Kick-off: motorised robot building kit, four models

We sell science toys to parents through our own web shop. They want one box that keeps a child of eight or older building for several afternoons. The kit makes a doodling robot, a bubble machine, a wire-controlled car and a funny bicycle. We plan 50,000 kits a year at a works cost of 9 dollars without cells, to sell at 30.

- All four models can run at once, each on its own 3 V supply of household cells. Together they weigh at most 700 g with cells.
- Everything packs in pieces into our stock carton, 270 x 170 x 60 mm. Carriers drop parcels, and broken or half-fitted pieces come back to us.
- A child builds it with a small screwdriver and spanner, without solder or wet glue, and never has to push harder than 100 N. Pieces should also go together in ways that we don't show.
- The doodler draws with three of our felt-tip markers, 8 mm across and 108 mm long. It must not topple when a finger switches it on with 3 N.
- The bubble machine works from the owner's own shallow dish, with a floor up to 3 mm thick, which goes in and out without tools. It gives at least two bubbles a second, even with cells down to 1.2 V each.
- The car runs forward and back from a hand control, at 0.1 m/s or more on a hard floor with fresh cells. Its drive must be open to view, because parents ask what the child learns.
- Car and bicycle should move comically; that is what sells the video.
- The kit must pass EN 71 and EN IEC 62115. A held motor or crossed leads must not overheat anything.

Use is indoors, on tables and floors, with soap splashes. Processes and suppliers are open.

## Design

**Four toys, eight cells**

Running all four at once rules out one motor unit that moves from model to model. Each model gets its own drive and two cells in series. C cells weigh about 65 g, so eight make 520 g before any toy is built. AAA cells hold under half the charge of AA, and the bubble machine draws nearly 1 A. Eight AA cells weigh 8 x 23 = 184 g. With about 366 g of models, that makes 550 g.

The loads are small: each model weighs 1 to 2 N. The hard cases are a child's push during building, a finger that holds a wheel, and tired cells.

**Nine dollars and one hole grid**

At 50,000 kits, each 5,000 dollars of tooling adds 10 cents to a first-year kit. That pays for moulds and dies, but not for a new one at every joint. So pieces repeat. One acetal crank arm is the doodler's weight and both car cranks. One ABS block holds both gearmotors, four per kit. One collar serves six places.

Post, cross strip, chassis and bicycle plate share a 5 mm hole pitch and 2 mm screws, so a child can recombine them. Plastics are injection moulded, with draft and with holes left by pins. The doodler's legs and the cross strip are stamped from the same 10 x 1.2 mm steel. The longest pieces, base and post, are 150 mm, inside the 170 mm side of the carton.

**A doodler that hops**

Driven wheels would need a gearbox. An unbalanced arm needs only a bare 130-size motor. The arm has about 5.8 g mm of unbalance; at 4,500 rpm (471 rad/s) that gives 5.8e-6 x 471² = 1.3 N. The doodler weighs 1.2 N, so the pens skip and draw. The arm overhangs, so the two bushes carry about 2.1 and 0.7 N. Their friction asks 0.15 x 2.8 N x 1 mm = 0.4 mN m, and the motor gives 0.6.

Three legs always stand. Two rubber bands hold each marker, so a dry one is soon changed. The motor sits in a foam body set forward, to balance the cells behind it. The switch stands square between cell holder and foam body, with just under 1 mm to each and its tags to the sides. Its button's centre lies 4.3 mm outside the line between two nibs, its outer edge 7.8 mm, and the weight acts about 24 mm inside. With the switch 3 mm further out, that edge would bear only 1.16 x 24 / 10.8 = 2.6 N.

**Somebody else's soap dish**

A wheel of ten rings dips into the dish and lifts films in front of a fan. At 48:1 the wheel would turn at 94 rpm, and a ring would cross the 70 mm fan in 0.14 s. A 220:1 gearmotor turns it at about 20 rpm and gives the film 0.65 s. A 1 g drop on one ring asks 0.5 mN m; the gearmotor gives 66.

The wheel's axis stands 69 mm above the base and its rim reaches 60.1 mm, which leaves 8.9 mm for the dish's floor and for a strip that droops. The wheel slides off a square shaft end with a pull of about 25 N, so the dish can be changed.

The fan sits directly on a faster 130 motor, with its axis 52 mm from the wheel's, where the rings pass. I estimate 18 Pa at 1.2 V a cell, and a film needs 15 to 18 Pa to leave its ring. That is thin.

**A car that shows its drive**

A third closed gearmotor would hide what the parents want to see. A belt alone, for the same 17.6:1, would need a 106 mm pulley beside the 6 mm one, bigger than the car is high. So a 1.5 mm rubber belt runs from a 6 mm to a 23 mm pulley, and a 10-tooth pinion drives a 46-tooth gear. One acetal block on each side carries both shafts, so a single moulding sets the gear centres.

The front wheels sit on cranks of 14 mm throw, and the nose bobs. While the cranks are up, the car rolls on a smooth 25.4 mm rim on its gear, 0.7 mm beyond the teeth. One turn covers about 130 mm; at 58 rpm that is 0.126 m/s. If the cranks lifted the whole 118 g of car and empty hand box, they would need 1.16 N x 14 mm = 16 mN m. They give 7 running and 35 stalled, so the motor slows at each lift but gets over it.

**A bicycle that walks on its pedals**

A chain to the rear wheel would add sprockets and still need turning pedals. Here the gearmotor's double output carries two bent steel cranks, 26 mm in throw and 100 degrees apart, with a wheel on each. The whole 1.02 N on one crank asks 27 mN m; stall gives 78. When both cranks are up, the front slides on a skid.

**Stalls, switches and leads**

Two changeover switches in the hand box reverse the car's motor and brake it when both buttons are released. A twin cord, knotted at both ends against tugs, runs about a metre between car and hand box, to reach a standing child's hand; a quarter of a metre would keep that hand beside the car. Its copper takes at most 0.18 A x 0.25 ohm = 0.05 V from the motor. The doodler's motor comes with its leads soldered on; on the other motors the child twists bare lead ends into the tags; the car motor's tags still need eyes for this.

Every supply but the hand box's has a resettable fuse; the one for its switch board must still be added to the model. The slow 130 motors draw about 0.85 A when held, and a cut-out in the motor trips at 0.7 A. The fan draws 1.5 A when held; its cut-out carries 1.1 A and, cold, may need twice that to trip, so the heat before it trips must be worked out. The car's motor takes only 0.18 A stalled, about 0.5 W, and needs none.

**Who presses what**

A gear pushed halfway home becomes a return. The works therefore presses the long fits: gears, small pulley, stub axles, and the shaft and cranks in the gearmotors. The car and bicycle wheels, fan, large pulley and crank arms left to the child guide the shaft first and grip it over only the last 1.7 mm in acetal or 2.8 mm in PP. The soft HDPE collars grip over 4.4 of their 5 mm.

The bubble machine goes base, brackets, post, gearmotor on its strip, fan, then wheel. On the car, one side's blocks go on first, then both geared shafts, the other side, the belt and the wheels. Cells lie in open holders, under a sliding lid, or under a cover with one captive screw.

**Against the memo**

- Four at once on 3 V: met.
- Mass: met by estimate, 550 g against 700 g.
- Carton: every piece fits; the full packing and the carrier's drop are to be tested.
- Cost: not costed. Shared moulds, common strip and stock gearmotors serve it. Before release, pieces, tooling and work must be priced against 9 dollars.
- Tools: met once the car motor's tags have eyes; the spanner is for the small nuts.
- Push: to be tested, estimated at 90 N at most.
- Other builds: met on the 5 mm pieces; the legs are pitched at 6.5 mm along their length.
- Markers: met, three.
- Doodler's switch: met by estimate. It bears 1.16 x 24 / 4.3 = 6.5 N on the button's centre and 1.16 x 24 / 7.8 = 3.6 N on the button's outer edge, against 3 N.
- Dish: changing it without tools is met if the other hand holds the gearmotor. The clearance for a 3 mm floor is met by calculation: it is 8.9 mm with the strip level, and 0.2 mm of play at two screws 5 mm apart lets the wheel droop by up to 0.04 x 92 = 3.7 mm, which leaves 5.2 mm. With strip and fan one hole lower on the post, only 0.2 mm would be left. But the soap must stand 69 - 50 + 6.6 = 25.6 mm above the base to cover a ring's opening, 5 mm more than one hole lower; whether a shallow dish holds that much must still be checked.
- Bubbles: to be tested. At 17 rpm, 2.8 rings a second pass the fan, but the air pressure has almost no reserve.
- Car: both directions and open drive met; speed to be tested, 0.126 m/s calculated.
- Comic movement: met by the cranks; children will judge.
- Several afternoons' building: to be timed with children.
- Soap splashes: not shown. The wand motor's bare tags hang 15 mm above the base behind the dish and need a cover, which isn't in the model yet.
- Safety and overheating: missed at the fan and, until its fuse is added, at the hand box; the rest to be tested. The fan has no guard and its tips run at 22 m/s. Before release it needs one that keeps out fingers and hair, even if its 1.2 mm PP blades pass the test. That costs air which the bubbles can't spare, so fan and motor must be worked out again with it. The model doesn't have the guard yet.

Two weak spots come from the common strip. A sideways push of 3 N on the wand wheel gives 3 x 87 / 1.34 = 195 MPa beside the post, about where this steel yields. A doodler leg reaches 185 MPa at 2.7 N sideways on its nib. Pulling the wheel off with the gearmotor unheld gives 25 x 11.85 / 1.34 = 221 MPa beside the post. Both bend rather than break, but this stays open: before release the strip must be thicker.

design.py (build123d, millimetres) builds the pieces and their assembly, and ends with product, the parts list, where each made piece names the folder of its shop programs. Its other words: bodies: what moves as one, the first standing still; joins: how the copies of a body hold; joints: a tree, each at 0 in the pose drawn; stops: copies that meet at the end of a range; couples: gears, screws, belts and cables; followers: pushed along until they touch; cables: drawn only; order: each copy with the way it comes from, and how far; show: about six seconds of the product at work; beside: lies by the product; yearly: how many are made in a year; spec: the ratings, loads, sizes and flows of such a product; drives: what moves each axis. Part 1 of 3:

FILE: design.py
"""Four-model STEM kit: doodler, bubble machine, wire-controlled car and funny bicycle."""

import functools
import math

from build123d import *


# ---- Kit system
GRID = 5
AXLE = 2
HOLE = 2.2  # clears a 2 mm screw and is the running bore of a free axle
BEARING_BORE = 2.15  # a closer running bore, which keeps gears in mesh
GRIP = 4.2  # plastic round a tapping screw's thread: two diameters and a little
PILOT, PILOT_END = 1.6, 1.5  # for a 2 mm tapping screw; the narrow end of a deep one
PRESS, GUIDE = 1.95, 2.05  # a hub's bore where it grips a 2 mm shaft, and where it only guides it
ACETAL_LAND, PP_LAND = 1.7, 2.8  # so long a grip goes on with 90 N at most, which a hand gives
SQUARE, SQUARE_SOCKET = 1.5, 1.55  # a shaft's driving end
LEAD_IN = 0.3
DRAFT = 1
SLOPE = math.tan(math.radians(DRAFT))
PIN_SLOPE = 0.6 * SLOPE  # of core pins, journals and tall uprights
WALL = 1.5
HEAD_D, HEAD_H = 3.8, 1.66  # 2 mm pan head
NUT_AF, NUT_H, LOCK_NUT_H = 4, 1.6, 2.2  # M2
STRIP_W, STRIP_T, STRIP_BEND, STRIP_CORNER = 10, 1.2, 1.2, 2
COLLAR_D, COLLAR_L = 5, 5
END_PLAY = 0.2
KNURL_L = 7  # no knurl has to pass through a bearing; knurls are drawn smooth
TAPE_T, TAPE_CORNER, TAPE_SQUEEZE = 2, 1, 0.3

# ---- Bought units
MOTOR_D, MOTOR_FLATS, MOTOR_L, MOTOR_CAP = 20.4, 15.4, 25.1, 5  # size 130
MOTOR_SHAFT, MOTOR_BOSS_D, MOTOR_BOSS, MOTOR_REAR_BOSS = 11.8, 6.15, 1.6, 2.1
MOTOR_TAG_X, MOTOR_TAG_L, TAG_EYE, MOTOR_FACE_HOLES = 7.6, 2.5, 1, 12.4
CAN_D, CAN_L, CAN_SHAFT, CAN_TAG_X = 32, 19.5, 10, 9  # size 500
CELL_D, CELL_L, CELL_Y = 14.3, 50.3, 7.3  # IEC LR6
CELL_BAY, CONTACT_W, CONTACT_T, CONTACT_NUB = 55.2, 9, 0.4, 0.8
FUSE_L, FUSE_W, FUSE_T, FUSE_TAB = 4, 7, 1, 3
RIVET_PETALS = 6
HOLDER_L, HOLDER_W, HOLDER_H, HOLDER_FLOOR, HOLDER_LIP = 58, 32, 15, 1.2, 0.5
HOLDER_CELL_Z = HOLDER_FLOOR + CELL_D / 2
HOLDER_SCREWS = (9, 19)
KNIFE_PIVOT, KNIFE_JAW, KNIFE_L, KNIFE_OPEN = (11, -HOLDER_W / 2, 9), (-5, -2.5), 12, 45
KNIFE_T, KNIFE_OFF = 0.6, 0.45
CASE_L, CASE_W, CASE_H, CASE_WALL, CASE_KNOB_TRAVEL = 67, 35, 18.5, 1.6, 3
CASE_BAY_X = (CELL_BAY - CASE_L) / 2 + CASE_WALL
CASE_CELL_Z, CASE_RIVET_X = CASE_WALL + CELL_D / 2, CASE_BAY_X + CELL_BAY / 2 + CASE_WALL + 0.3
CASE_SWITCH_X, CASE_TAG_Y, CASE_TAG_Z, CASE_OUTLET_Z = CASE_L / 2 - 5, 3, 10, 5
SWITCH_W, SWITCH_H, SWITCH_TRAVEL = 14, 10, 2
MICRO_L = 12.8  # case length
MICRO_H = 6.5  # case height
MICRO_T = 5.8  # case thickness
MICRO_BELOW = 1.5  # mounting holes above the case's foot
MICRO_PITCH = 6.5  # between the mounting holes
MICRO_HOLE = 2  # mounting hole
MICRO_PX = -1.5  # plunger from the middle, along x
MICRO_PD = 1.6  # plunger diameter
MICRO_TX = [-5.08, 0, 5.08]  # terminals along x
MICRO_TERM_W = 1.2  # terminal width
MICRO_TERM_L = 3.5  # terminal length
MICRO_TERM_T = 0.5  # terminal thickness
MICRO_FREE = 5.9  # actuator's top at rest, above the holes
MICRO_TRAVEL = 0.7
EYE_D, SMALL_EYE_D, EYE_BACK = 24, 12, 0.8
PEN_D, PEN_L, PEN_BARREL, PEN_NIB = 8, 108, 95, 6
RING_BORE, RING_CORD = 24, 2.5  # as stretched on its wheel
BALL_D, BALL_FLAT, STEM_D = 21, 8.3, 6
PILLAR_L, PILLAR_AF = 15, 3.5
BELT_D = 1.5
INSERT_D, INSERT_L, RETAINER_D, RETAINER_T = 3, 4, 4, 0.5  # M2
KNOT_R, KNOT_CORD = 1.85, 1.5

# ---- Bought TT gearmotor: the output is the z axis, the motor lies at -x
BOX_FRONT, BOX_REAR, BOX_W, BOX_T, BOX_WALL, BOX_CORNER = 11.3, -26.3, 22.5, 18.8, 1.3, 4
CRADLE_END, CRADLE_T = -38, 17.5
NOSE_X, NOSE_D, NOSE_T = 14.3, 5.4, 3
MOUNT_X, MOUNT_Y, MOUNT_HOLE = -20.5, 8.75, 3  # TT gearmotor mounting holes
MOUNTS = [(MOUNT_X, MOUNT_Y), (MOUNT_X, -MOUNT_Y)]
SHELL_SCREWS, SHELL_SCREW_Z, SHELL_SCREW_L = [(-23.3, 5.6), (-23.3, -5.6)], 7.5, 12
PEG_X, PEG_D, PEG_H = -11.2, 4, 2
LUG_X, LUG_L, LUG_W, LUG_H = -33, 3, 4, 1.2
STRAP_W, STRAP_T, STRAP_BEND, STRAP_START = 10.5, 0.8, 2, -28.3
STRAP_WINDOW_X, STRAP_WINDOW_W = (LUG_X - LUG_L / 2 - 0.2, LUG_X + LUG_L / 2), LUG_W + 0.4
STRAP_END = BOX_REAR - MOTOR_L - MOTOR_REAR_BOSS
OUTPUT_D, OUTPUT_FLATS, OUTPUT_L, OUTPUT_BORE = 5.4, 3.7, 36.8, 5.6  # TT gearmotor shaft
OUTPUT_SEAT = 10.5  # from its middle to the floor of the bore in each end
WAND_RATIO, BIKE_RATIO = 220, 48
BLOCK_X, BLOCK_T, BLOCK_PILOT_Z, BLOCK_PILOT_L = (-24, -9), 6, 3.1, 6.2
BLOCK_PILOTS = (-11.5, -16.5, -21.5)
BLOCK_Y = BOX_T / 2 + BLOCK_PILOT_Z

# ---- Doodler: origin on the floor under the disc's centre
DISC_D, DISC_T, DISC_RIM, DISC_Z = 85, 2, 3.5, 101
PADDLES, PADDLE_T, PADDLE_DEPTH, PADDLE_R = 8, 1.8, 15, (19, 37, 40.5)
DISC_WINDOW_D, DISC_WINDOW_R, DISC_HUB_D, DISC_HUB_L = 8, 27, 6, 14
LEG_SCREW_R, LEG_BOSS_L = 38, 5.5
LEG_R, LEG_FOOT_R, LEG_L, LEG_PITCH, LEG_ROWS = 48, 34.5, 64, 6.5, 9
LEG_HOLES = [3 - LEG_L + k * LEG_PITCH for k in range(LEG_ROWS)]
LEG_ANGLES = (-120, 120, -22.5)  # red, yellow, blue, from the front: each between two paddles
PEN_R = LEG_R + STRIP_T + PEN_D / 2
BAND_TURNS, BAND_W, BAND_T = 3, 2.2, 1.4  # the turns lie side by side
BANDS_Z = [(77, 55), (91, 53), (83, 48)]
HEAD_BODY_D, HEAD_BODY_H, HEAD_BODY_Y, HEAD_MOTOR_SINK = 38, 40, -13, 1  # set forward, to balance the cells
HEAD_GRIP = 0.5  # the foam gives this much all round the motor
HEAD_EYE_ANGLE, HEAD_EYE_R, HEAD_EYE_Z = 34, 18.5, 30
HEAD_SLOT_ANGLE, HEAD_SLOT_W, HEAD_SEAT = 150, 4, HEAD_BODY_H - HEAD_MOTOR_SINK - MOTOR_L
DECK_Z = DISC_Z + TAPE_T
SWITCH_AT, SWITCH_TURN = (26.9, -1.8), 90  # far enough in that a finger on the button's edge doesn't topple the doodler
TAPE_L, TAPE_W, SMALL_TAPE_W = 34, 24, 14
HEAD_TAPE_Y, HOLDER_TAPE_Y = -4, -3.5
ARM_THROW, ARM_D, ARM_T, ARM_SLEEVE_D, ARM_L = 14, 7, 5.5, 5.4, 12
ARM_SEAT, ARM_WEB, ARM_BLEND = ARM_L - ARM_T, 2, 3.5

# ---- Bubble machine: origin on the floor under the post, the wheel toward -y
# The wheel slips off its shaft and goes back on with its lower rings in the user's own soap dish, which then stands on the base
BASE_W, BASE_L, BASE_T, BASE_H, BASE_CORNER, BASE_INSET = 110, 150, 2, 4.5, 5, 5
BASE_CENTRE = (17, -41)
BASE_RIB, BASE_BAYS = 1.2, 3
POST_W, POST_L = 10, 150
POST_WEB, POST_SIDE, POST_BAYS, POST_RIB = 4, 3.95, 5, 1.6
POST_HOLES = [GRID / 2 + GRID * k for k in range(POST_L // GRID)]
ANGLE_T, ANGLE_FOOT, ANGLE_H = 2, 16, 21
ANGLE_FOOT_HOLES, ANGLE_HOLES = (7, 12), POST_HOLES[1:4]
CROSS_COLUMNS, CROSS_Z = 10, BASE_H + 55  # the wheel clears a dish's floor even when the strip droops
WAND_X, WAND_Z = (BOX_W - POST_W) / 2, CROSS_Z - sum(BLOCK_PILOTS[:2]) / 2
WAND_BOX_Y = -GRID * (CROSS_COLUMNS - 1) + BLOCK_Y
WAND_RINGS, WAND_R, WAND_T, WAND_SPOKE, WAND_HUB_D, WAND_EYE_R, WAND_BOSS_L = 10, 50, 2.2, 3.6, 28, 7.5, 8.5
WAND_RING_R, WAND_TOOTH_R, WAND_TEETH, WAND_TOOTH_W = (6.6, 8.9), (5.6, 10.1), 16, 1.4
WAND_SHAFT_L = 49
WAND_SQUARE = (WAND_SHAFT_L - 10, WAND_SHAFT_L)
WAND_NIP, WAND_NIP_L = 0.08, 0.8  # the end of the socket holds the wheel on with about 25 N
FAN_Z = BASE_H + POST_HOLES[23]
MOUNT_L, MOUNT_SPAN, MOUNT_HOLES, MOUNT_LIP = 27.6, 36, (15, 7.5), 3.9
MOUNT_DEPTH, MOUNT_PAD_Y = MOTOR_FLATS + (1 - TAPE_SQUEEZE) * TAPE_T, -5  # a tape pad presses the motor on the post
MOUNT_VENTS, MOUNT_VENT, MOUNT_NOTCH = [(7, 4), (-7, 4)], (3, 1.5), (12, 9)
FAN_BLADES, FAN_T, FAN_HUB_D, FAN_HUB_L, FAN_GAP = 3, 1.2, 18, 14, 3
FAN_SEAT, FAN_CORE = MOTOR_SHAFT - FAN_GAP, 1.2  # the shaft stops on a step in the bore
FAN_BLADE = [(-4.5, 5), (-9.5, 10), (-13, 22), (-7.5, 33), (0, 35), (12, 32), (20, 24), (22, 16.5), (14, 13.5), (4.5, 5)]
FAN_CAMBER = [(-14, 12.2), (4, 5.2), (24, 1.7)]  # across the blade, height of its back

# ---- Car: origin on the crank shaft, y along the chassis toward the rear
CHASSIS_W, CHASSIS_T, CHASSIS_Y, CHASSIS_Z = 15, 4, (-20, 97.5), GRID
CHASSIS_PILOTS = range(CHASSIS_Y[0] + GRID, int(CHASSIS_Y[1]) - GRID, GRID)
CHASSIS_TOP, CHASSIS_UNDER = CHASSIS_Z + CHASSIS_T / 2, CHASSIS_Z - CHASSIS_T / 2
SIDE_W, SIDE_L, SIDE_T = 10, 20, 4
SIDE_X = CHASSIS_W / 2 + SIDE_T
WHEELBASE, LAY_Y, LAY_Z = 70, 2 * GRID, 2 * GRID
BLOCK_SCREWS_Y = (-GRID, GRID)
MODULE, PRESSURE_ANGLE, BACKLASH, PINION_SHIFT = 0.5, 20, 0.1, 0.3
CAR_GEAR_TEETH, CAR_PINION_TEETH = 46, 10  # with the pinion's shift they span the hole grid's diagonal
CAR_GEAR_HUB, CAR_GEAR_T, CAR_GEAR_RIM_D, CAR_GEAR_ROOM_D = 5.8, 2.8, 25.4, 19
CAR_PINION_L, PINION_FLANGE_D, PINION_FLANGE_T = 3.7, 6.2, 0.8
BELT_X, SMALL_PULLEY_D, LARGE_PULLEY_D, PULLEY_W = -20, 6, 23, 3.6  # diameters at the belt's middle
CRANK_X, CRANK_SHAFT_L, LAY_SHAFT_X, CAR_AXLE_L = 26, 74, (-22.5, 17), 90
CRANK_SQUARE_L = CRANK_SHAFT_L / 2 - CRANK_X - ARM_SEAT
CRANK_SQUARES = [(0, CRANK_SQUARE_L), (CRANK_SHAFT_L - CRANK_SQUARE_L, CRANK_SHAFT_L)]
CAR_WHEEL_D, CAR_WHEEL_W, CAR_RIM_D = 40, 12, 36.4
CAR_LUGS, CAR_LUG_W, CAR_SPOKES, CAR_SPOKE_W, CAR_RIB_T = 20, 2.8, 5, 3, 1.3
CAP_D, CAP_T, CAP_BOSS, CAP_PLAY = 27, 1.6, 0.6, 0.25
FRONT_WHEEL_X, REAR_WHEEL_X = 47, 38.5
STUB_L, STUB_HEAD_D, STUB_HEAD_H, STUB_X = 25, 4, 1.2, 28.5
PILLARS_Y, DECK_L, DECK_T = (52.5, 92.5), 45, 3
CLAMP_T, CLAMP_BEND, CLAMP_L, CLAMP_PULL, CLAMP_CORNER = 0.5, 0.5, 45, 0.4, 1.5
CAN_Y, CAN_Z = sum(PILLARS_Y) / 2, CHASSIS_TOP + PILLAR_L + DECK_T + CAN_D / 2
CAN_FACE_X = CHASSIS_W / 2 - CAN_L
NECK_FOOT, NECK_H, NECK_T, NECK_FOOT_HOLES = 21, 26, 2.5, (7.5, 17.5)
NECK_RIB_W = 4.2  # an inner rib takes the screws
FACE_Z, FACE_H, FACE_T, FACE_PITCH, FACE_EYE_X, FACE_PAD_D = 12.5, 19, 2, 6.5, 18, 14
NECK_HOLES = (FACE_Z - FACE_PITCH, FACE_Z)

# ---- Hand box: origin on the floor under the middle of its front
HAND_W, HAND_L, HAND_H, HAND_CORNER, HAND_WALL, HAND_EDGE = 35, 82, 22, 4, 1.3, 2
HAND_SEAM_Z, HAND_SEAM_Y, HAND_BEAD, HAND_LIP, HAND_LIP_H = 7, 18.5, 0.4, 1.1, 1.3
HAND_BAY_Y, PARTITION_T, PARTITION_H = 17.7, 1.2, 14
HAND_CELL_Z = HAND_WALL + CELL_D / 2
HAND_RIBS_Y = [HAND_BAY_Y + share * CELL_BAY for share in (0.25, 0.75)]
CAP_SCREW_Y, CAP_SEAT_Z = 11, 3
COVER_SCREW_Y, COVER_SEAT_Z, COVER_BOSS_Z, COVER_BOSS_D = 76.9, 12.5, 15.5, 6.2
NAIL_NOTCH_Y, NAIL_NOTCH_L, NAIL_NOTCH_H = 24, 7, 1.1
BOARD_W, BOARD_Y, BOARD_T, BOARD_Z, BOARD_PIN_HOLE = 27, (2.7, 15.9), 1.6, 6.4, 1.4
BUTTON_X, BUTTON_D, BUTTON_OUT, BUTTON_FLANGE = 7.5, 6, 4.5, 8
MICRO_Y = sum(BOARD_Y) / 2
BUTTON_Y, BUTTON_Z = MICRO_Y + MICRO_PX, BOARD_Z + BOARD_T + MICRO_BELOW + MICRO_FREE
BUTTON_PLAY = 0.3  # over the flange, so that the cap never presses a switch
SLEEVE_D, SLEEVE_Z, SLEEVE_PLAY = 8.4, HAND_H - 4.3, 0.2  # guides a button
BUTTON_SHOULDER = SLEEVE_Z - BUTTON_Z - BUTTON_PLAY
BUTTON_LEGS, BUTTON_LEG_R, BUTTON_LEG_D = 3, 2.6, 1.1
TONGUE_W, TONGUE_L, TONGUE_Z = 12, 2, HAND_H - HAND_WALL - 0.15
CORD_D, CORD_Z = 1, 11
CORD_BENDS, CORD_BEND_R, CORD_ROWS_X, CORD_ROW_Y = 7, 6, (76, 156), -24  # how the metre of cord lies on the floor, from the car's origin
BATTERY_PAD, MOTOR_PAD, LEAD_HOLE = (11.9, 10), (1.3, 6.9), 0.9  # on both sides of the board's middle

# ---- Bicycle: origin on the output shaft, x toward the rear
PLATE_X, PLATE_W, PLATE_T, PLATE_ROWS = (9, 69), 35, 2.5, 6
PLATE_TOP = BOX_W / 2 + PLATE_T
BIKE_HOLDER_X, NUT_POCKET_AF, NUT_POCKET = 35, 3.92, 1.3  # nuts under the holder
BRACKET_X, BRACKET_W, BRACKET_T, BRACKET_BEND, BRACKET_SCREW_Y, BRACKET_ROWS = 64, 24, 0.8, 0.8, 7.5, 3
BIKE_AXLE_X, BIKE_AXLE_Z, BIKE_AXLE_L = BRACKET_X - GRID / 2, -7, 84
CRANK_THROW, CRANK_IN, CRANK_OUT, CRANK_BEND = 26, 19, 12, 2.5
CRANK_Y, CRANK_PHASE = OUTPUT_SEAT + CRANK_IN, 100
PULLEY_WHEEL_W, PULLEY_WHEEL_D, PULLEY_WHEEL_HUB, PULLEY_WHEEL_HUB_D = 3.6, 25.6, 7.5, 6
WHEEL_SEAT = PULLEY_WHEEL_W / 2 - 1.1
CRUSH_FLATS, CRUSH_BORE = 6, 1.92  # the flats of a wheel's bore give way to the smooth wire and grip it
SKID_T, SKID_NOSE, SKID_DROP = 2, -6, 6  # its runners
STEM_FORK = (-19, 0, 44)
BALLS = [(-26, 11, 70), (-7, -26, 71)]
BALL_LOOK = (-0.55, -0.8, 0.15)

UP, DOWN = (Align.CENTER, Align.CENTER, Align.MIN), (Align.CENTER, Align.CENTER, Align.MAX)


# ======== Features that many pieces share

def turned(profile, mode=Mode.ADD, at=(0, 0, 0)):
    """Revolves (radius, height) points about the upright through at."""
    with BuildSketch(Plane(at, x_dir=(1, 0, 0), z_dir=(0, -1, 0))) as section:
        Polygon(*profile, align=None)
    revolve(section.sketch, Axis(at, (0, 0, 1)), mode=mode)


def boss(d, root, tip, places=((0, 0),), mode=Mode.ADD):
    """Drafted round bosses or pockets from height root to tip, d across at the tip."""
    for x, y in places:
        turned([(0, root), (d / 2 + SLOPE * abs(tip - root), root), (d / 2, tip), (0, tip)], mode, (x, y, 0))


def slab(x, y, root, tip, corner=0, mode=Mode.ADD):
    """A drafted block or pocket over the spans x and y at height root, narrowing toward tip."""
    with BuildSketch(Plane.XY.offset(root)) as outline:
        with Locations((sum(x) / 2, sum(y) / 2)):
            Rectangle(abs(x[1] - x[0]), abs(y[1] - y[0]))
        if corner:
            fillet(outline.vertices(), corner)
    face = outline.sketch.face()
    extrude(face if tip > root else -face, abs(tip - root), taper=DRAFT, mode=mode)


def holes(d, places, start, depth, axis=(0, 0, 1)):
    """Straight holes along axis, from start to start + depth; places are the two other coordinates."""
    k = axis.index(1)
    with Locations(*[Plane((*p[:k], start, *p[k:]), z_dir=axis).location for p in places]):
        Cylinder(d / 2, depth, align=UP, mode=Mode.SUBTRACT)


def cored(d, places, root, tip, axis=(0, 0, 1)):
    """Holes that tapered pins leave from root to tip along axis, d across at the tip."""
    k, depth = axis.index(1), abs(tip - root)
    with Locations(*[Plane((*p[:k], root, *p[k:]), z_dir=Vector(axis) * (tip - root)).location for p in places]):
        Cone(d / 2 + PIN_SLOPE * depth, d / 2, depth, align=UP, mode=Mode.SUBTRACT)


def bore(d, mouth, end, at=(0, 0), through=False, slope=0):
    """A shaft's bore, d across at its end, with a lead-in at its mouth, and at both ends if it runs through."""
    step, wide = math.copysign(LEAD_IN, end - mouth), d / 2 + slope * abs(end - mouth)
    far = [(d / 2, end - step), (d / 2 + LEAD_IN, end)] if through else [(d / 2, end)]
    turned([(0, mouth), (wide + LEAD_IN, mouth), (wide, mouth + step), *far, (0, end)], Mode.SUBTRACT, (*at, 0))


def hand_bore(mouth, end, land, through=False):
    """A bore that is pushed onto its shaft by hand: it guides the shaft, and grips it only over the land before its end."""
    bore(PRESS, mouth, end, through=through)
    bore(GUIDE, mouth, end - math.copysign(land + LEAD_IN, end - mouth))


def square(size, start, end, mode=Mode.SUBTRACT):
    with Locations((0, 0, (start + end) / 2)):
        Box(size, size, abs(end - start), mode=mode)


def span(size, middle=0):
    return middle - size / 2, middle + size / 2


def polar(radius, angle):
    return radius * math.cos(angle), radius * math.sin(angle)


def gear_outline(teeth, shift, height):
    """Involute spur teeth at a height, one tooth on +x."""
    angle, pitch = math.radians(PRESSURE_ANGLE), MODULE * teeth / 2
    base, root = pitch * math.cos(angle), pitch - MODULE * (1.25 - shift)
    tip = pitch + MODULE * (shift + (1 if teeth > 12 else 0.8))
    thickness = MODULE * (math.pi / 2 + 2 * shift * math.tan(angle)) - BACKLASH / 2

    def half(r):
        roll = math.acos(min(base / r, 1))
        return thickness / (2 * pitch) + math.tan(angle) - angle - math.tan(roll) + roll

    flank = (root, (max(base, root) + tip) / 2, tip)
    with BuildSketch(Plane.XY.offset(height)) as outline:
        with BuildLine():
            for k in range(teeth):
                a, step = 2 * math.pi * k / teeth, 2 * math.pi / teeth
                ThreePointArc(*[polar(r, a - half(r)) for r in flank])
                Line(polar(tip, a - half(tip)), polar(tip, a + half(tip)))
                ThreePointArc(*[polar(r, a + half(r)) for r in flank[::-1]])
                Line(polar(root, a + half(root)), polar(root, a + step - half(root)))
        make_face()
    return outline.sketch


def spur(teeth, shift, low, high):
    extrude(gear_outline(teeth, shift, low), high - low, dir=(0, 0, 1))


def motor_section(height, grow=0.0):
    """The flat-sided outline of a 130 motor, flats toward y."""
    with BuildSketch(Plane.XY.offset(height)) as outline:
        Circle(MOTOR_D / 2 + grow)
        Rectangle(2 * MOTOR_D, MOTOR_FLATS + 2 * grow, mode=Mode.INTERSECT)
    return outline.sketch


def rod(length, squares=()):
    """squares: the spans along z that have four flats."""
    with BuildPart() as shaft:
        Cylinder(AXLE / 2, length, align=UP)
        chamfer(shaft.edges().filter_by(GeomType.CIRCLE), LEAD_IN)
        for start, end in squares:
            with BuildSketch(Plane.XY.offset(start)):
                Circle(AXLE)
                Rectangle(SQUARE, SQUARE, mode=Mode.SUBTRACT)
            extrude(amount=end - start, mode=Mode.SUBTRACT)
    return shaft.part


def bent_strip(points, radii, thickness, width):
    """A strip, width along y, folded about the corners of its middle line (x, z); radii are inside radii."""
    corners = [Vector(*p) for p in points]
    ways = [(b - a).normalized() for a, b in zip(corners, corners[1:])]
    with BuildSketch(Plane.XZ) as section:
        normals = [Vector(-w.Y, w.X) for w in ways]
        mitres = [normals[0], *[(a + b) / (1 + a.dot(b)) for a, b in zip(normals, normals[1:])], normals[-1]]
        sides = [[c + m * (side * thickness / 2) for c, m in zip(corners, mitres)] for side in (1, -1)]
        Polygon(*[(p.X, p.Y) for p in sides[0] + sides[1][::-1]], align=None)
        for k, r in enumerate(radii, 1):
            inner, outer = sides if ways[k - 1].cross(ways[k]).Z > 0 else sides[::-1]
            fillet(section.vertices().sort_by_distance(inner[k])[0], r)
            fillet(section.vertices().sort_by_distance(outer[k])[0], r + thickness)
    extrude(section.sketch, width / 2, both=True)


def angle_body(width, foot, height, thick):
    """The upright's back lies on x = 0, the foot runs toward +x on z = 0."""
    with BuildPart() as body:
        with BuildSketch(Plane.XZ) as section:
            Polygon((0, 0), (foot, 0), (foot - SLOPE * thick, thick), (thick, thick), (thick - PIN_SLOPE * (height - thick), height), (0, height), align=None)
            fillet(section.vertices().sort_by_distance((thick, thick))[0], 0.8)
        extrude(amount=width, both=True)
        slab((-foot, foot), span(width), 0, height, 1.5, Mode.INTERSECT)
    return body.part


# ======== Fasteners and other bought parts

def pan_screw(length, tapping=True):
    head_d, head_h = (HEAD_D, HEAD_H) if tapping else (4, 1.6)
    point = [(0.2, -length), (1, 1.6 - length)] if tapping else [(0.75, -length), (1, 0.25 - length)]
    with BuildPart() as screw:
        turned([(0, -length), *point, (1, 0), (head_d / 2, 0), (head_d / 2, head_h), (0, head_h)])
        fillet(screw.edges().group_by(Axis.Z)[-1].filter_by(GeomType.CIRCLE), 0.75)
        with BuildSketch(Plane.XY.offset(head_h)):
            Rectangle(2, 0.45)
            Rectangle(0.45, 2)
        extrude(amount=-1, mode=Mode.SUBTRACT)
    return screw.part


def make_screw_2x6():
    return pan_screw(6)


def make_screw_2x8():
    return pan_screw(8)


def make_screw_2x12():
    return pan_screw(12)


def make_screw_m2x4():
    return pan_screw(4, tapping=False)


def make_screw_m2x6():
    return pan_screw(6, tapping=False)


def make_screw_m2x8():
    return pan_screw(8, tapping=False)


def make_nut():
    with BuildPart() as nut:
        with BuildSketch():
            RegularPolygon(NUT_AF / 2, 6, major_radius=False)
        extrude(amount=NUT_H)
        turned([(1, 0), (2, 0), (2.4, 0.3), (2.4, NUT_H - 0.3), (2, NUT_H), (1, NUT_H)], Mode.INTERSECT)
    return nut.part


def make_lock_nut():
    with BuildPart() as nut:
        add(make_nut())
        turned([(1, NUT_H), (1.9, NUT_H), (1.6, LOCK_NUT_H), (1, LOCK_NUT_H)])  # holds the nylon ring
    return nut.part


def make_insert():
    with BuildPart() as insert:
        Cylinder(INSERT_D / 2, INSERT_L, align=DOWN)
        holes(AXLE, [(0, 0)], -INSERT_L, INSERT_L)
    return insert.part


def make_retainer():
    with BuildPart() as washer:  # its bore is stretched over the screw's thread
        Cylinder(RETAINER_D / 2, RETAINER_T, align=UP)
        holes(AXLE, [(0, 0)], 0, RETAINER_T)
    return washer.part


def make_pillar():
    with BuildPart() as pillar:
        with BuildSketch():
            RegularPolygon(PILLAR_AF / 2, 6, major_radius=False)
        extrude(amount=PILLAR_L)
        holes(AXLE, [(0, 0)], 0, PILLAR_L)
    return pillar.part


def make_motor_can():
    length = MOTOR_L - MOTOR_CAP
    with BuildPart() as can:
        extrude(motor_section(0), -length)
        fillet(can.faces().sort_by(Axis.Z)[-1].edges(), 0.9)
        Cylinder(MOTOR_BOSS_D / 2, MOTOR_BOSS, align=UP)
        with Locations((0, 0, -1.5)):
            Cylinder(6.9, length, align=DOWN, mode=Mode.SUBTRACT)  # between the magnets
        holes(AXLE + 0.04, [(0, 0)], -2, 4)
        holes(PILOT, [(x, 0) for x in span(MOTOR_FACE_HOLES)], -2, 2)
        with Locations((0, 0, -length)):
            with GridLocations(MOTOR_D, 0, 2, 1):
                Box(1.2, 3, 2.5, align=UP, mode=Mode.SUBTRACT)  # the tabs that hold the cap are bent in here
    return can.part


def make_motor_cap():
    with BuildPart() as cap:
        extrude(motor_section(MOTOR_CAP - MOTOR_L), -MOTOR_CAP)
        fillet(cap.faces().sort_by(Axis.Z)[0].edges(), 1.2)
        with Locations((0, 0, -MOTOR_L)):
            Cylinder(MOTOR_BOSS_D / 2, MOTOR_REAR_BOSS, align=DOWN)
            with GridLocations(2 * MOTOR_TAG_X, 0, 2, 1):
                Box(0.4, 2, MOTOR_TAG_L, align=DOWN)
        holes(TAG_EYE, [(0, TAG_EYE - MOTOR_L - MOTOR_TAG_L)], -MOTOR_D / 2, MOTOR_D / 2 - MOTOR_BOSS_D, (1, 0, 0))
        holes(TAG_EYE, [(0, TAG_EYE - MOTOR_L - MOTOR_TAG_L)], MOTOR_BOSS_D, MOTOR_D / 2 - MOTOR_BOSS_D, (1, 0, 0))
        holes(9, [(0, 0)], 1.2 - MOTOR_L, MOTOR_CAP)  # brush chamber
        holes(AXLE + 0.04, [(0, 0)], -MOTOR_L - MOTOR_REAR_BOSS + 0.4, MOTOR_CAP)
    return cap.part


def rotor(shaft_out, shaft_in, stack_d, stack):
    """Shaft, three-pole armature and commutator."""
    with BuildPart() as armature:
        with BuildSketch(Plane.XY.offset(stack[0])):
            Circle(stack_d / 2)
            with PolarLocations(stack_d / 2, 3):
                Rectangle(stack_d / 2, stack_d / 8, mode=Mode.SUBTRACT)
        extrude(amount=stack[1] - stack[0])
        turned([(0, -shaft_in), (1, -shaft_in), (1, stack[0] - 6), (2, stack[0] - 6), (2, stack[0]), (1, stack[0]), (1, shaft_out - 0.2), (0.8, shaft_out), (0, shaft_out)])
    return armature.part


def make_motor_rotor():
    return rotor(MOTOR_SHAFT, MOTOR_L + MOTOR_REAR_BOSS - 0.5, 13, (-17, -4))


def make_round_motor():
    with BuildPart() as can:
        Cylinder(CAN_D / 2, CAN_L, align=DOWN)
        fillet(can.edges().filter_by(GeomType.CIRCLE), 0.8)
        Cylinder(3.2, 1.2, align=UP)
        holes(CAN_D - 2, [(0, 0)], -CAN_L, 0.6)  # the end plate is crimped in below the rim
        with Locations((0, 0, 0.6 - CAN_L)):
            Cylinder(3, 0.6, align=DOWN)
            with GridLocations(2 * CAN_TAG_X, 0, 2, 1):
                Box(0.4, 2, MOTOR_TAG_L, align=DOWN)
        holes(1.6, [(2.5, 8), (-2.5, 8), (2.5, -8), (-2.5, -8)], -CAN_L, 1.2)
        holes(23, [(0, 0)], 2 - CAN_L, CAN_L - 3.5)  # inside the ring magnet
        holes(AXLE + 0.04, [(0, 0)], 0.5 - CAN_L, CAN_L + 1)
    return can.part


def make_round_rotor():
    return rotor(CAN_SHAFT, CAN_L - 0.6, 22, (-11, -3))


def make_cell():
    with BuildPart() as cell:
        Cylinder(CELL_D / 2, CELL_L - 1.2, align=UP)
        fillet(cell.edges().filter_by(GeomType.CIRCLE), 0.5)
        Cylinder(2.55, CELL_L, align=UP)
    return cell.part


@functools.cache
def contact_spring():
    height = CELL_BAY - 2 * CONTACT_T - CONTACT_NUB - CELL_L
    with BuildPart() as spring:
        turned([(3.5, 0), (4.1, 0), (2.6, height), (2, height)])
    return spring.part


def cell_contacts(middle, height, wall):
    """The four riveted contacts of a twin holder, cells along x."""
    with BuildPart() as contacts:
        for end in (-1, 1):
            for side in (-1, 1):
                with Locations(Plane((middle + end * CELL_BAY / 2, side * CELL_Y, height), x_dir=(0, 1, 0), z_dir=(-end, 0, 0)).location):
                    Box(CONTACT_W, CONTACT_W, CONTACT_T, align=UP)
                    Cylinder(1.2, wall, align=DOWN)
                    with Locations((0, 0, -wall)):
                        Cylinder(2.5, 0.4, align=DOWN)
                        with PolarLocations(2.3, RIVET_PETALS):
                            Box(1.6, 0.5, 0.4, align=DOWN, mode=Mode.SUBTRACT)  # the eyelet splits as it is rolled over
                    with Locations((0, 0, -wall + 0.2)):
                        Cylinder(0.9, 1, align=DOWN, mode=Mode.SUBTRACT)
                    with Locations((0, 0, CONTACT_T)):
                        if end == side:
                            Cylinder(2, CONTACT_NUB, align=UP)
                        else:
                            add(contact_spring())
    return contacts.part


def make_strap_fuse():
    """At a holder's end without leads this resettable fuse is the only link from one cell to the other."""
    with BuildPart() as fuse:
        Box(2 * CELL_Y - CONTACT_W, FUSE_TAB, CONTACT_T, align=UP)  # its tabs reach the two contacts
        Box(FUSE_L, FUSE_W, FUSE_T, align=UP)
    return fuse.part


def make_holder():
    with BuildPart() as tray:
        with BuildSketch(Plane.YZ) as end:
            Rectangle(HOLDER_W, HOLDER_H, align=(Align.CENTER, Align.MIN))
            fillet(end.vertices().group_by(Axis.Y)[-1], 3)
        extrude(amount=HOLDER_L / 2, both=True)
        with BuildSketch(Plane.YZ):
            with Locations((0, HOLDER_FLOOR)):
                Rectangle(2 * (CELL_Y - HOLDER_LIP) + CELL_D, HOLDER_H, align=(Align.CENTER, Align.MIN))  # the side walls snap over the cells
                Rectangle(2 * CELL_Y + CELL_D + 0.3, CELL_D / 2, align=(Align.CENTER, Align.MIN))
            with Locations((CELL_Y, HOLDER_CELL_Z + 0.1), (-CELL_Y, HOLDER_CELL_Z + 0.1)):
                Circle(CELL_D / 2 + 0.08)
        extrude(amount=CELL_BAY / 2, both=True, mode=Mode.SUBTRACT)
        with Locations((-3.5, 0, 9)):
            Box(11, HOLDER_W, HOLDER_H, align=UP, mode=Mode.SUBTRACT)  # for the fingers
        with Locations((-25.5, 0, 8)):
            Box(2.5, HOLDER_W, HOLDER_H, align=UP, mode=Mode.SUBTRACT)
        with GridLocations(37, 2 * BLOCK_Y, 2, 2):
            Box(15, 4.4, 2 * HOLDER_FLOOR, mode=Mode.SUBTRACT)  # floor windows
        holes(HOLE, [(side * x, 0) for x in HOLDER_SCREWS for side in (-1, 1)], 0, HOLDER_FLOOR)
        holes(2.4, [(side * CELL_Y, HOLDER_CELL_Z) for side in (-1, 1)], -HOLDER_L / 2, HOLDER_L, (1, 0, 0))
    return tray.part


def make_holder_contacts():
    return cell_contacts(0, HOLDER_CELL_Z, (HOLDER_L - CELL_BAY) / 2)


def make_switched_contacts():
    with BuildPart() as contacts:
        add(make_holder_contacts())
        with Locations(Plane(KNIFE_PIVOT, x_dir=(1, 0, 0), z_dir=(0, -1, 0)).location):
            Cylinder(0.8, 1.1, align=UP)
            with Locations((0, 0, 1.1)):
                Cylinder(1.4, 0.5, align=UP)  # the rivet that the knife turns on
            with Locations(KNIFE_JAW):
                Box(2, 2, 1.6, align=UP)
            with Locations(Rot(0, 0, -KNIFE_OPEN) * Pos(-2.6, 2.3)):
                Cylinder(0.8, 1.6, align=UP)  # its stop when open
    return contacts.part


def make_knife():
    with BuildPart() as knife:  # pivot on z, the blade toward -x
        with BuildSketch(Plane.XY.offset(KNIFE_OFF)):
            SlotCenterPoint((-KNIFE_L / 2 + 1.5, 0), (0, 0), 3)
            Circle(0.85, mode=Mode.SUBTRACT)
        extrude(amount=KNIFE_T)
    return knife.part


def make_knife_grip():
    with BuildPart() as grip:
        with Locations((1 - KNIFE_L, 0, 0.1)):
            Box(5, 4.4, 2.4, align=UP)
        fillet(grip.edges().filter_by(Axis.Z), 1.2)
        with BuildSketch(Plane.XY.offset(KNIFE_OFF)):
            SlotCenterPoint((-KNIFE_L / 2 + 1.5, 0), (0, 0), 2.94)  # tight on the blade
        extrude(amount=KNIFE_T, mode=Mode.SUBTRACT)
    return grip.part


def case_dovetail(play):
    with BuildPart() as tail:
        with BuildSketch(Plane((-CASE_L / 2, 0, CASE_H), x_dir=(0, 1, 0), z_dir=(1, 0, 0))):
            Trapezoid(CASE_W - 2 - 2 * play, 1.8, 60, align=(Align.CENTER, Align.MAX))
        extrude(amount=CELL_BAY + CASE_WALL + 0.6)
    return tail.part


def make_battery_case():
    with BuildPart() as case:
        Box(CASE_L, CASE_W, CASE_H, align=UP)
        fillet(case.edges().filter_by(Axis.Z), 1.5)
        fillet(case.faces().sort_by(Axis.Z)[0].edges(), 0.8)
        with Locations((CASE_BAY_X, 0, CASE_WALL)):
            Box(CELL_BAY, CASE_W - 4.4, CASE_H, align=UP, mode=Mode.SUBTRACT)
        with Locations((CASE_L / 2 - CASE_WALL - 3.5, 0, CASE_WALL)):
            Box(7, CASE_W - 4.4, CASE_H - 2 * CASE_WALL - 2, align=UP, mode=Mode.SUBTRACT)  # switch chamber
        add(case_dovetail(0), mode=Mode.SUBTRACT)
        with Locations((CASE_SWITCH_X, 0, CASE_H)):
            Box(3.6, 5 + CASE_KNOB_TRAVEL, 3.4, mode=Mode.SUBTRACT)
        holes(2.4, [(side * CELL_Y, CASE_CELL_Z) for side in (-1, 1)], -CASE_L / 2, CELL_BAY + 2 * CASE_WALL + 1, (1, 0, 0))
        holes(4, [(CASE_SWITCH_X, CASE_OUTLET_Z)], -CASE_W / 2, 3, (0, 1, 0))  # lead outlet
    return case.part


def make_case_lid():
    with BuildPart() as lid:
        add(case_dovetail(0.1))
        with Locations((10 - CASE_L / 2, 0, CASE_H)):
            with GridLocations(2, 0, 5, 1):
                Box(0.8, 14, 0.6, mode=Mode.SUBTRACT)  # thumb grip
    return lid.part


def make_case_knob():
    with BuildPart() as knob:
        with Locations((CASE_SWITCH_X, -CASE_KNOB_TRAVEL / 2, CASE_H)):
            Box(3.4, 5, 3.3)
    return knob.part


def make_case_contacts():
    with BuildPart() as contacts:
        add(cell_contacts(CASE_BAY_X, CASE_CELL_Z, CASE_WALL))
        with Locations((CASE_SWITCH_X, 0, CASE_H - CASE_WALL - 2)):
            Box(3.6, 9, 2.5, align=DOWN)  # the slide switch, with its two tags
            with GridLocations(0, 2 * CASE_TAG_Y, 1, 2):
                Box(1, 0.4, CASE_H - CASE_WALL - 2 - CASE_TAG_Z, align=DOWN)
        with Locations((CASE_RIVET_X, CASE_TAG_Y, CASE_TAG_Z)):
            Box(CASE_SWITCH_X - CASE_RIVET_X, CELL_Y - CASE_TAG_Y, 0.3, align=Align.MIN)  # links plus to the switch
    return contacts.part


def make_push_switch():
    with BuildPart() as body:
        Box(SWITCH_W, SWITCH_W, SWITCH_H, align=UP)
        fillet(body.edges().filter_by(Axis.Z), 1)
        with Locations((0, 0, SWITCH_H - 2.5)):
            Box(SWITCH_W + 0.8, SWITCH_W + 0.8, 1.6, align=UP)  # cover
        with Locations((0, 0, SWITCH_H)):
            Cylinder(4.8, 1.2, align=UP)
        holes(7.1, [(0, 0)], SWITCH_H - 2 - SWITCH_TRAVEL, SWITCH_H)
    return body.part


def make_switch_tags():
    with BuildPart() as tags:
        with Locations((0, 0, 1)):
            with GridLocations(0, SWITCH_W + 0.4, 1, 2):
                Box(2.6, 0.4, 5.5, align=UP)
        holes(1.4, [(0, 5)], -SWITCH_W, 2 * SWITCH_W, (0, 1, 0))
    return tags.part


def make_switch_button():
    with BuildPart() as button:
        with Locations((0, 0, SWITCH_H - 2)):
            Cylinder(3.5, 8, align=UP)
        fillet(button.edges().group_by(Axis.Z)[-1], 1.5)
    return button.part


def make_micro_case():
    top = MICRO_H - MICRO_BELOW
    with BuildPart() as case:
        with Locations((0, top - MICRO_H / 2, MICRO_T / 2)):
            Box(MICRO_L, MICRO_H, MICRO_T)
        chamfer(case.edges().filter_by(Axis.Z), 0.4)
        with Locations((-MICRO_PITCH / 2, 0, MICRO_T / 2), (MICRO_PITCH / 2, 0, MICRO_T / 2)):
            Cylinder(MICRO_HOLE / 2, MICRO_T, mode=Mode.SUBTRACT)
        with Locations(Location((MICRO_PX, top - 1, MICRO_T / 2), (90, 0, 0))):
            Cylinder(MICRO_PD / 2 + 0.05, 2.4, mode=Mode.SUBTRACT)  # the plunger's guide
        with BuildSketch(Plane.XY.offset(MICRO_T - 1.2)):
            with Locations((0, top - MICRO_H / 2)):
                Rectangle(MICRO_L, MICRO_H)
                Rectangle(MICRO_L - 0.4, MICRO_H - 0.4, mode=Mode.SUBTRACT)
        extrude(amount=0.15, mode=Mode.SUBTRACT)  # joint of case and cover
    return case.part


def make_micro_plunger():
    foot = MICRO_H - MICRO_BELOW - 1.2
    with BuildPart() as plunger:
        with Locations(Location((MICRO_PX, (MICRO_FREE + foot) / 2, MICRO_T / 2), (90, 0, 0))):
            Cylinder(MICRO_PD / 2, MICRO_FREE - foot)
        fillet(plunger.edges().group_by(Axis.Y)[-1], MICRO_PD / 5)
    return plunger.part


def make_micro_terminals():
    with BuildPart() as tabs:
        with Locations(*[(x, -MICRO_BELOW - MICRO_TERM_L / 2, MICRO_T / 2) for x in MICRO_TX]):
            Box(MICRO_TERM_T, MICRO_TERM_L, MICRO_TERM_W)
    return tabs.part


def eye_back(d):
    with BuildPart() as back:
        Cylinder(d / 2, EYE_BACK, align=UP)
    return back.part


def eye_pupil(d):
    with BuildPart() as pupil:  # it has dropped toward -y
        with Locations((0, -d / 7, EYE_BACK)):
            Cylinder(0.27 * d, 0.4, align=UP)
    return pupil.part


def eye_dome(d):
    with BuildPart() as dome:
        with BuildSketch(Plane.XZ):
            with Locations((0, EYE_BACK)):
                Ellipse(d / 2 - 0.5, d / 6)
                Ellipse(d / 2 - 0.8, d / 6 - 0.3, mode=Mode.SUBTRACT)
                Rectangle(d, d, align=Align.MIN, mode=Mode.INTERSECT)
        revolve(axis=Axis.Z)
    return dome.part


def make_eye_back():
    return eye_back(EYE_D)


def make_eye_pupil():
    return eye_pupil(EYE_D)


def make_eye_dome():
    return eye_dome(EYE_D)


def make_small_eye_back():
    return eye_back(SMALL_EYE_D)


def make_small_eye_pupil():
    return eye_pupil(SMALL_EYE_D)


def make_small_eye_dome():
    return eye_dome(SMALL_EYE_D)


def make_marker():
    r = PEN_D / 2
    with BuildPart() as barrel:
        turned([(1, PEN_NIB), (1.6, PEN_NIB), (2.3, 17), (2.8, 17), (3.2, 25), (3.7, 25), (r, 34), (r, PEN_BARREL), (r - 0.9, PEN_BARREL), (r - 0.9, 34), (1, 20)])
    return barrel.part


def make_marker_nib():
    with BuildPart() as nib:  # with the ink reservoir behind it
        turned([(0, 0), (0.35, 0), (1, 2.5), (1, 35), (2.8, 35), (2.8, PEN_BARREL - 5), (0, PEN_BARREL - 5)])
    return nib.part


def make_marker_plug():
    r = PEN_D / 2
    with BuildPart() as plug:
        turned([(0, PEN_BARREL - 5), (r - 0.9, PEN_BARREL - 5), (r - 0.9, PEN_BARREL), (r - 0.2, PEN_BARREL), (r - 0.2, PEN_BARREL + 3), (r - 0.6, PEN_BARREL + 4), (r - 0.8, PEN_L), (0, PEN_L)])
        fillet(plug.edges().group_by(Axis.Z)[-1].filter_by(GeomType.CIRCLE), 2.8)
    return plug.part


def make_rubber_band():
    r, half = PEN_D / 2, STRIP_W / 2  # round the marker on z and the leg at +y
    touch = polar(r, math.atan2(r, half) - math.acos(r / math.hypot(half, r)))
    with BuildSketch() as inside:
        with BuildLine():
            Polyline(touch, (half, r), (half, r + STRIP_T), (-half, r + STRIP_T), (-half, r), (-touch[0], touch[1]))
            ThreePointArc((-touch[0], touch[1]), (0, -r), touch)
        make_face()
    with BuildPart() as band:
        for k in range(BAND_TURNS):
            with BuildPart() as turn:
                with BuildSketch(Plane.XY.offset((k - BAND_TURNS / 2) * (BAND_W - 0.1))):
                    add(inside.sketch)
                    offset(amount=BAND_T + 0.3 * (k % 2))
                extrude(amount=BAND_W)
                fillet(turn.edges().filter_by(Plane.XY), 0.6)
        extrude(inside.sketch, BAND_TURNS * BAND_W, both=True, mode=Mode.SUBTRACT)
    return band.part


def make_belt():
    small, large = SMALL_PULLEY_D / 2, LARGE_PULLEY_D / 2  # the large pulley on z, the small one toward +x
    centres = math.hypot(CAN_Y - LAY_Y, CAN_Z - LAY_Z)
    a = math.asin((large - small) / centres)
    first, second = (large * math.sin(a), large * math.cos(a)), (centres + small * math.sin(a), small * math.cos(a))
    with BuildPart() as belt:
        with BuildLine() as middle:
            Line(first, second)
            ThreePointArc(second, (centres + small, 0), (second[0], -second[1]))
            Line((second[0], -second[1]), (first[0], -first[1]))
            ThreePointArc((first[0], -first[1]), (-large, 0), first)
        with BuildSketch(Plane((*first, 0), z_dir=(math.cos(a), -math.sin(a), 0))):
            Circle(BELT_D / 2)
        sweep(path=middle.wire())
    return belt.part


def make_ring_tyre():
    with BuildPart() as ring:
        Torus((RING_BORE + RING_CORD) / 2, RING_CORD / 2)
    return ring.part


def make_cord_knot():
    with BuildPart() as knot:
        Torus(KNOT_R, KNOT_CORD / 2)
    return knot.part


def ball_stalk(centre):
    """Where a stalk meets its ball, and the way it points there."""
    way = (Vector(centre) - Vector(STEM_FORK) + Vector(0, 0, 8)).normalized()
    return Vector(centre) - way * (BALL_D / 2), way


def make_pipe_cleaner():
    fork, foot = Vector(STEM_FORK), Vector(-NOSE_X - 2, 0, 7)
    with BuildPart() as stem:
        with BuildSketch(Plane(foot, x_dir=(0, 1, 0), z_dir=fork - foot), mode=Mode.PRIVATE) as strands:
            with GridLocations(1.8, 0, 2, 1):
                Circle(STEM_D / 2)
        add(Solid.extrude_linear_with_rotation(strands.sketch.face(), foot, fork - foot, 540))  # the two halves twisted together
        with Locations(fork):
            Sphere(STEM_D / 2 + 1.3)
        for side, centre in zip((1, -1), BALLS):
            end, way = ball_stalk(centre)
            start = (end - fork).normalized() + Vector(0, 0.4 * side, -0.2)
            with BuildLine() as stalk:
                Spline(fork, end, tangents=[start, way])
            with BuildSketch(Plane(fork, z_dir=start)):
                Circle(STEM_D / 2)
            sweep(path=stalk.line)
            with Locations(Plane(end, z_dir=way).location):
                Cylinder(0.6, 12)  # the bare wire, pushed into the ball
            knee = Vector(-NOSE_X - 0.3, side * (NOSE_T / 2 + 2.7), 0)
            with Locations(knee):
                Sphere(2.65)
            rise = foot + Vector(0, 0.8 * side, 2) - knee
            with Locations(Plane(knee, z_dir=rise).location):
                Cylinder(2.5, rise.length, align=UP)
        with Locations(Plane((-NOSE_X, 0, 0), z_dir=(0, 1, 0)).location):
            Cylinder(MOUNT_HOLE / 2, NOSE_T + 5)  # the pile is pressed flat in the gearbox's nose
    return stem.part


def foam_ball(centre):
    end, way = ball_stalk(centre)
    with BuildPart() as ball:
        Sphere(BALL_D / 2)
        with Locations(Plane(Vector(BALL_LOOK).normalized() * BALL_FLAT, z_dir=BALL_LOOK).location):
            Cylinder(BALL_D, BALL_D, align=UP, mode=Mode.SUBTRACT)  # cut flat for the eye
        with Locations(Plane(end - Vector(centre), z_dir=way).location):
            Cylinder(0.4, 12.4, mode=Mode.SUBTRACT)  # pricked by the wire
    return ball.part


def make_right_ball():
    return foam_ball(BALLS[0])


def make_left_ball():
    return foam_ball(BALLS[1])


def clip_contact(poles):
    """A contact that clips over a partition whose face is y = 0 at the floor; poles: (x, is it plus)."""
    lean, top = SLOPE * PARTITION_H, PARTITION_H
    width = CONTACT_W + abs(poles[0][0] - poles[-1][0])
    with BuildPart() as contact:
        with BuildSketch(Plane.YZ):
            Polygon((-SLOPE * 2, 2), (CONTACT_T, 2), (CONTACT_T, top + CONTACT_T), (lean - PARTITION_T - 0.5 - CONTACT_T, top + CONTACT_T), (lean - PARTITION_T - 0.5 - CONTACT_T, top - 3),
                    (lean - PARTITION_T - 0.5 - SLOPE * 3 + 0.03, top - 3), (lean - PARTITION_T - 0.5 + 0.03, top), (-lean, top), align=None)
        extrude(amount=width / 2, both=True)
        for x, plus in poles:
            with Locations(Plane((x, CONTACT_T, CELL_D / 2), x_dir=(1, 0, 0), z_dir=(0, 1, 0)).location):
                if plus:
                    Cylinder(2, CONTACT_NUB, align=UP)
                else:
                    add(contact_spring())
        if len(poles) > 1:
            with Locations((0, -5, top)):
                Box(8, 10 - 2 * lean, 8, mode=Mode.SUBTRACT)  # two clips, beside the screw boss
    return contact.part


def make_plus_contact():
    return clip_contact([(0, True)])


def make_minus_contact():
    return clip_contact([(0, False)])


def make_bridge_contact():
    return clip_contact([(-CELL_Y, True), (CELL_Y, False)])

# ======== Gearmotor, bought whole; its gears are not drawn

@functools.cache
def shell_half():
    top, ceiling = BOX_T / 2, BOX_T / 2 - BOX_WALL
    with BuildPart() as shell:
        with BuildSketch() as outline:
            with Locations((BOX_REAR, 0)):
                Rectangle(BOX_FRONT - BOX_REAR, BOX_W, align=(Align.MIN, Align.CENTER))
            fillet(outline.vertices().group_by(Axis.X)[-1], BOX_CORNER)
        extrude(amount=top, taper=DRAFT)
        fillet(shell.faces().sort_by(Axis.Z)[-1].edges(), 0.5)
        with BuildPart():
            with BuildSketch(Plane.YZ.offset(CRADLE_END)):
                Circle(BOX_W / 2 - 0.02)
                Rectangle(BOX_W, CRADLE_T / 2, align=(Align.CENTER, Align.MIN), mode=Mode.INTERSECT)
            extrude(amount=BOX_REAR - CRADLE_END + 1)
            slab((CRADLE_END, 0), span(2 * BOX_W), 0, top, mode=Mode.INTERSECT)
        with BuildSketch():
            SlotCenterPoint((NOSE_X - 1, 0), (NOSE_X, 0), NOSE_D)
        extrude(amount=NOSE_T / 2)
        with BuildSketch(Plane.XZ):
            Polygon((LUG_X - LUG_L / 2, CRADLE_T / 2), (LUG_X + LUG_L / 2, CRADLE_T / 2), (LUG_X + LUG_L / 2, CRADLE_T / 2 + LUG_H), (LUG_X + 0.3, CRADLE_T / 2 + LUG_H), align=None)
        extrude(amount=LUG_W / 2, both=True)  # the strap rides up the ramp and drops behind it
        extrude(Plane.YZ.offset(BOX_REAR) * motor_section(0, 0.05), CRADLE_END, mode=Mode.SUBTRACT)
        with BuildPart(mode=Mode.SUBTRACT):  # the gear chamber
            slab((BOX_REAR + BOX_WALL, BOX_FRONT - BOX_WALL), span(BOX_W - 2 * BOX_WALL), 0, ceiling, BOX_CORNER - BOX_WALL)
            boss(MOUNT_HOLE + 1.6, ceiling, 0, MOUNTS, Mode.SUBTRACT)
            boss(HEAD_D + 2, ceiling, 0, SHELL_SCREWS, Mode.SUBTRACT)
        holes(MOTOR_BOSS_D + 0.1, [(0, 0)], BOX_REAR, MOTOR_BOSS + 0.2, (1, 0, 0))
        holes(MOUNT_HOLE, [(NOSE_X, 0)], 0, top)
        cored(MOUNT_HOLE, MOUNTS, 0, top)
        holes(OUTPUT_BORE, [(0, 0)], 0, top)
        holes(AXLE, SHELL_SCREWS, 0, SHELL_SCREW_Z)
    return shell.part


def make_gearbox_cover():
    with BuildPart() as cover:
        add(shell_half())
        boss(HEAD_D + 0.3, BOX_T / 2, SHELL_SCREW_Z, SHELL_SCREWS, Mode.SUBTRACT)
    return cover.part


def make_gearbox_base():
    with BuildPart() as base:
        add(shell_half().mirror(Plane.XY))
        boss(PEG_D, -BOX_T / 2, -BOX_T / 2 - PEG_H, [(PEG_X, 0)])
    return base.part


def make_shell_screws():
    screw = pan_screw(SHELL_SCREW_L)
    with BuildPart() as screws:
        with Locations(*[(x, y, SHELL_SCREW_Z) for x, y in SHELL_SCREWS]):
            add(screw)
    return screws.part


def make_output_shaft():
    end, shoulder = OUTPUT_L / 2, BOX_T / 2 + 0.6
    with BuildPart() as output:
        Cylinder(OUTPUT_D / 2, OUTPUT_L)
        chamfer(output.edges().filter_by(GeomType.CIRCLE), LEAD_IN)
        for side in (-1, 1):
            with Locations(*[(0, flat * (OUTPUT_FLATS + OUTPUT_D) / 2, side * (end + shoulder) / 2) for flat in (-1, 1)]):
                Box(OUTPUT_D, OUTPUT_D, end - shoulder, mode=Mode.SUBTRACT)
            bore(PRESS, side * end, side * OUTPUT_SEAT)
    return output.part


def make_motor_strap():
    z = (CRADLE_T + STRAP_T) / 2
    with BuildPart() as strap:
        bent_strip([(STRAP_START, z), (STRAP_END - STRAP_T / 2, z), (STRAP_END - STRAP_T / 2, -z), (STRAP_START, -z)], [STRAP_BEND] * 2, STRAP_T, STRAP_W)
        with Locations((sum(STRAP_WINDOW_X) / 2, 0, 0)):
            Box(STRAP_WINDOW_X[1] - STRAP_WINDOW_X[0], STRAP_WINDOW_W, 2 * BOX_T, mode=Mode.SUBTRACT)
    return strap.part


def peg_room():
    with BuildPart() as room:  # for the gearbox's locating peg
        slab((PEG_X - PEG_D / 2 - 0.3, 0), span(PEG_D + 0.6), 0, PEG_H + 0.2, 1.5)
    return room.part


def make_holder_block():
    """Lies on a broad side of the gearbox, its pegs in the mounting holes."""
    with BuildPart() as block:
        slab(BLOCK_X, span(2 * BOX_W), 0, BLOCK_T)
        Box(4 * BOX_W, BOX_W, 2 * BLOCK_T, mode=Mode.INTERSECT)
        fillet(block.faces().sort_by(Axis.Z)[-1].edges().filter_by(Axis.Y), 0.8)
        slab((BLOCK_X[0] + WALL, BLOCK_X[1] - WALL), span(8), BLOCK_T, BLOCK_T - 2.4, 0.8, Mode.SUBTRACT)
        add(peg_room(), mode=Mode.SUBTRACT)
        for side in (-1, 1):
            turned([(0, 0), (MOUNT_HOLE / 2 - 0.05, 0), (MOUNT_HOLE / 2 - 0.05, -2.7), (MOUNT_HOLE / 2 - 0.35, -3), (0, -3)], at=(MOUNT_X, side * MOUNT_Y, 0))
            holes(PILOT, [(x, BLOCK_PILOT_Z) for x in BLOCK_PILOTS], side * (BOX_W - BLOCK_PILOT_L) / 2 - BLOCK_PILOT_L / 2, BLOCK_PILOT_L, (0, 1, 0))
    return block.part


# ======== Doodler

def leg_screws():
    """The two screw places of a leg that points toward -y."""
    return [(side * GRID / 2, -LEG_SCREW_R) for side in (-1, 1)]


def make_disc():
    r = DISC_D / 2  # its top lies on z = 0
    inner, deepest, outer = PADDLE_R
    with BuildPart() as paddle:
        with BuildSketch(Plane.XZ) as outline:
            Polygon((inner, -1), (inner, -DISC_T - 0.5), (deepest + 1.5, -PADDLE_DEPTH - 3), (outer, -DISC_T), (outer, -1), align=None)
            fillet(outline.vertices().sort_by(Axis.Y)[0], 2.5)
        extrude(amount=WALL, both=True)
        slab((0, DISC_D), span(PADDLE_T), 0, -PADDLE_DEPTH - 3, mode=Mode.INTERSECT)
    with BuildPart() as disc:
        turned([(0, 0), (r, 0), (r - SLOPE * DISC_RIM, -DISC_RIM), (r - WALL, -DISC_RIM), (r - WALL - 0.1, -DISC_T), (0, -DISC_T)])
        boss(DISC_HUB_D, -DISC_T, -DISC_HUB_L)
        with PolarLocations(0, PADDLES):
            add(paddle.part)
        between = [Rot(0, 0, (k + 0.5) * 360 / PADDLES) for k in range(PADDLES)]
        screws = [tuple((Rot(0, 0, turn) * Pos(*p)).position)[:2] for turn in LEG_ANGLES for p in leg_screws()]
        boss(HEAD_D, -DISC_T, -LEG_BOSS_L, screws)
        cored(PILOT_END, screws, -LEG_BOSS_L, 0)
        holes(DISC_WINDOW_D, [tuple((turn * Pos(DISC_WINDOW_R, 0)).position)[:2] for turn in between], -DISC_T, DISC_T)
        cored(HOLE, [(0, 0)], -DISC_HUB_L, 0)
    return disc.part


def make_leg():
    """Its foot lies on z = 0, x is the radius from the disc's centre."""
    middle = LEG_R + STRIP_T / 2
    with BuildPart() as leg:
        bent_strip([(LEG_FOOT_R, STRIP_T / 2), (middle, STRIP_T / 2), (middle, -LEG_L)], [STRIP_BEND], STRIP_T, STRIP_W)
        fillet(leg.edges().filter_by(Axis.Z).group_by(Axis.X)[0] + leg.edges().filter_by(Axis.X).group_by(Axis.Z)[0], STRIP_CORNER)
        holes(HOLE, [(-y, x) for x, y in leg_screws()], 0, STRIP_T)
        holes(HOLE, [(x, z) for x, _ in leg_screws() for z in LEG_HOLES], LEG_R, STRIP_T, (1, 0, 0))
    return leg.part


def lead_room():
    """Room under the doodler's motor for its tags, with a way out for each lead."""
    with BuildPart() as room:
        slab(span(MOTOR_D - 2), span(9), 0, HEAD_SEAT, 3)
        for side in (-1, 1):
            with BuildPart(mode=Mode.PRIVATE) as slot:
                slab(span(HEAD_SLOT_W), (-HEAD_BODY_D / 2, 0), 0, HEAD_SEAT - 3)
            add(Pos(side * (MOTOR_TAG_X - 1), 0) * Rot(0, 0, side * HEAD_SLOT_ANGLE) * slot.part)
    return room.part


def make_foam_body():
    with BuildPart() as body:
        Cylinder(HEAD_BODY_D / 2, HEAD_BODY_H, align=UP)
        fillet(body.edges().group_by(Axis.Z)[-1], 1)
        extrude(motor_section(HEAD_SEAT, -HEAD_GRIP), HEAD_BODY_H, mode=Mode.SUBTRACT)  # grips a 130 motor
        add(lead_room(), mode=Mode.SUBTRACT)
        for side in (-1, 1):
            with Locations(Rot(0, 0, side * HEAD_EYE_ANGLE) * Pos(0, -HEAD_EYE_R - 1, HEAD_EYE_Z - EYE_D / 2)):
                Box(EYE_D, 2, EYE_D, align=UP, mode=Mode.SUBTRACT)  # flat for an eye
    return body.part


def tape(length, width):
    with BuildPart() as pad:
        with BuildSketch():
            RectangleRounded(length, width, TAPE_CORNER)
        extrude(amount=TAPE_T)
    return pad.part


def make_tape():
    return tape(TAPE_L, TAPE_W)


def make_small_tape():
    return tape(SMALL_TAPE_W, SMALL_TAPE_W)
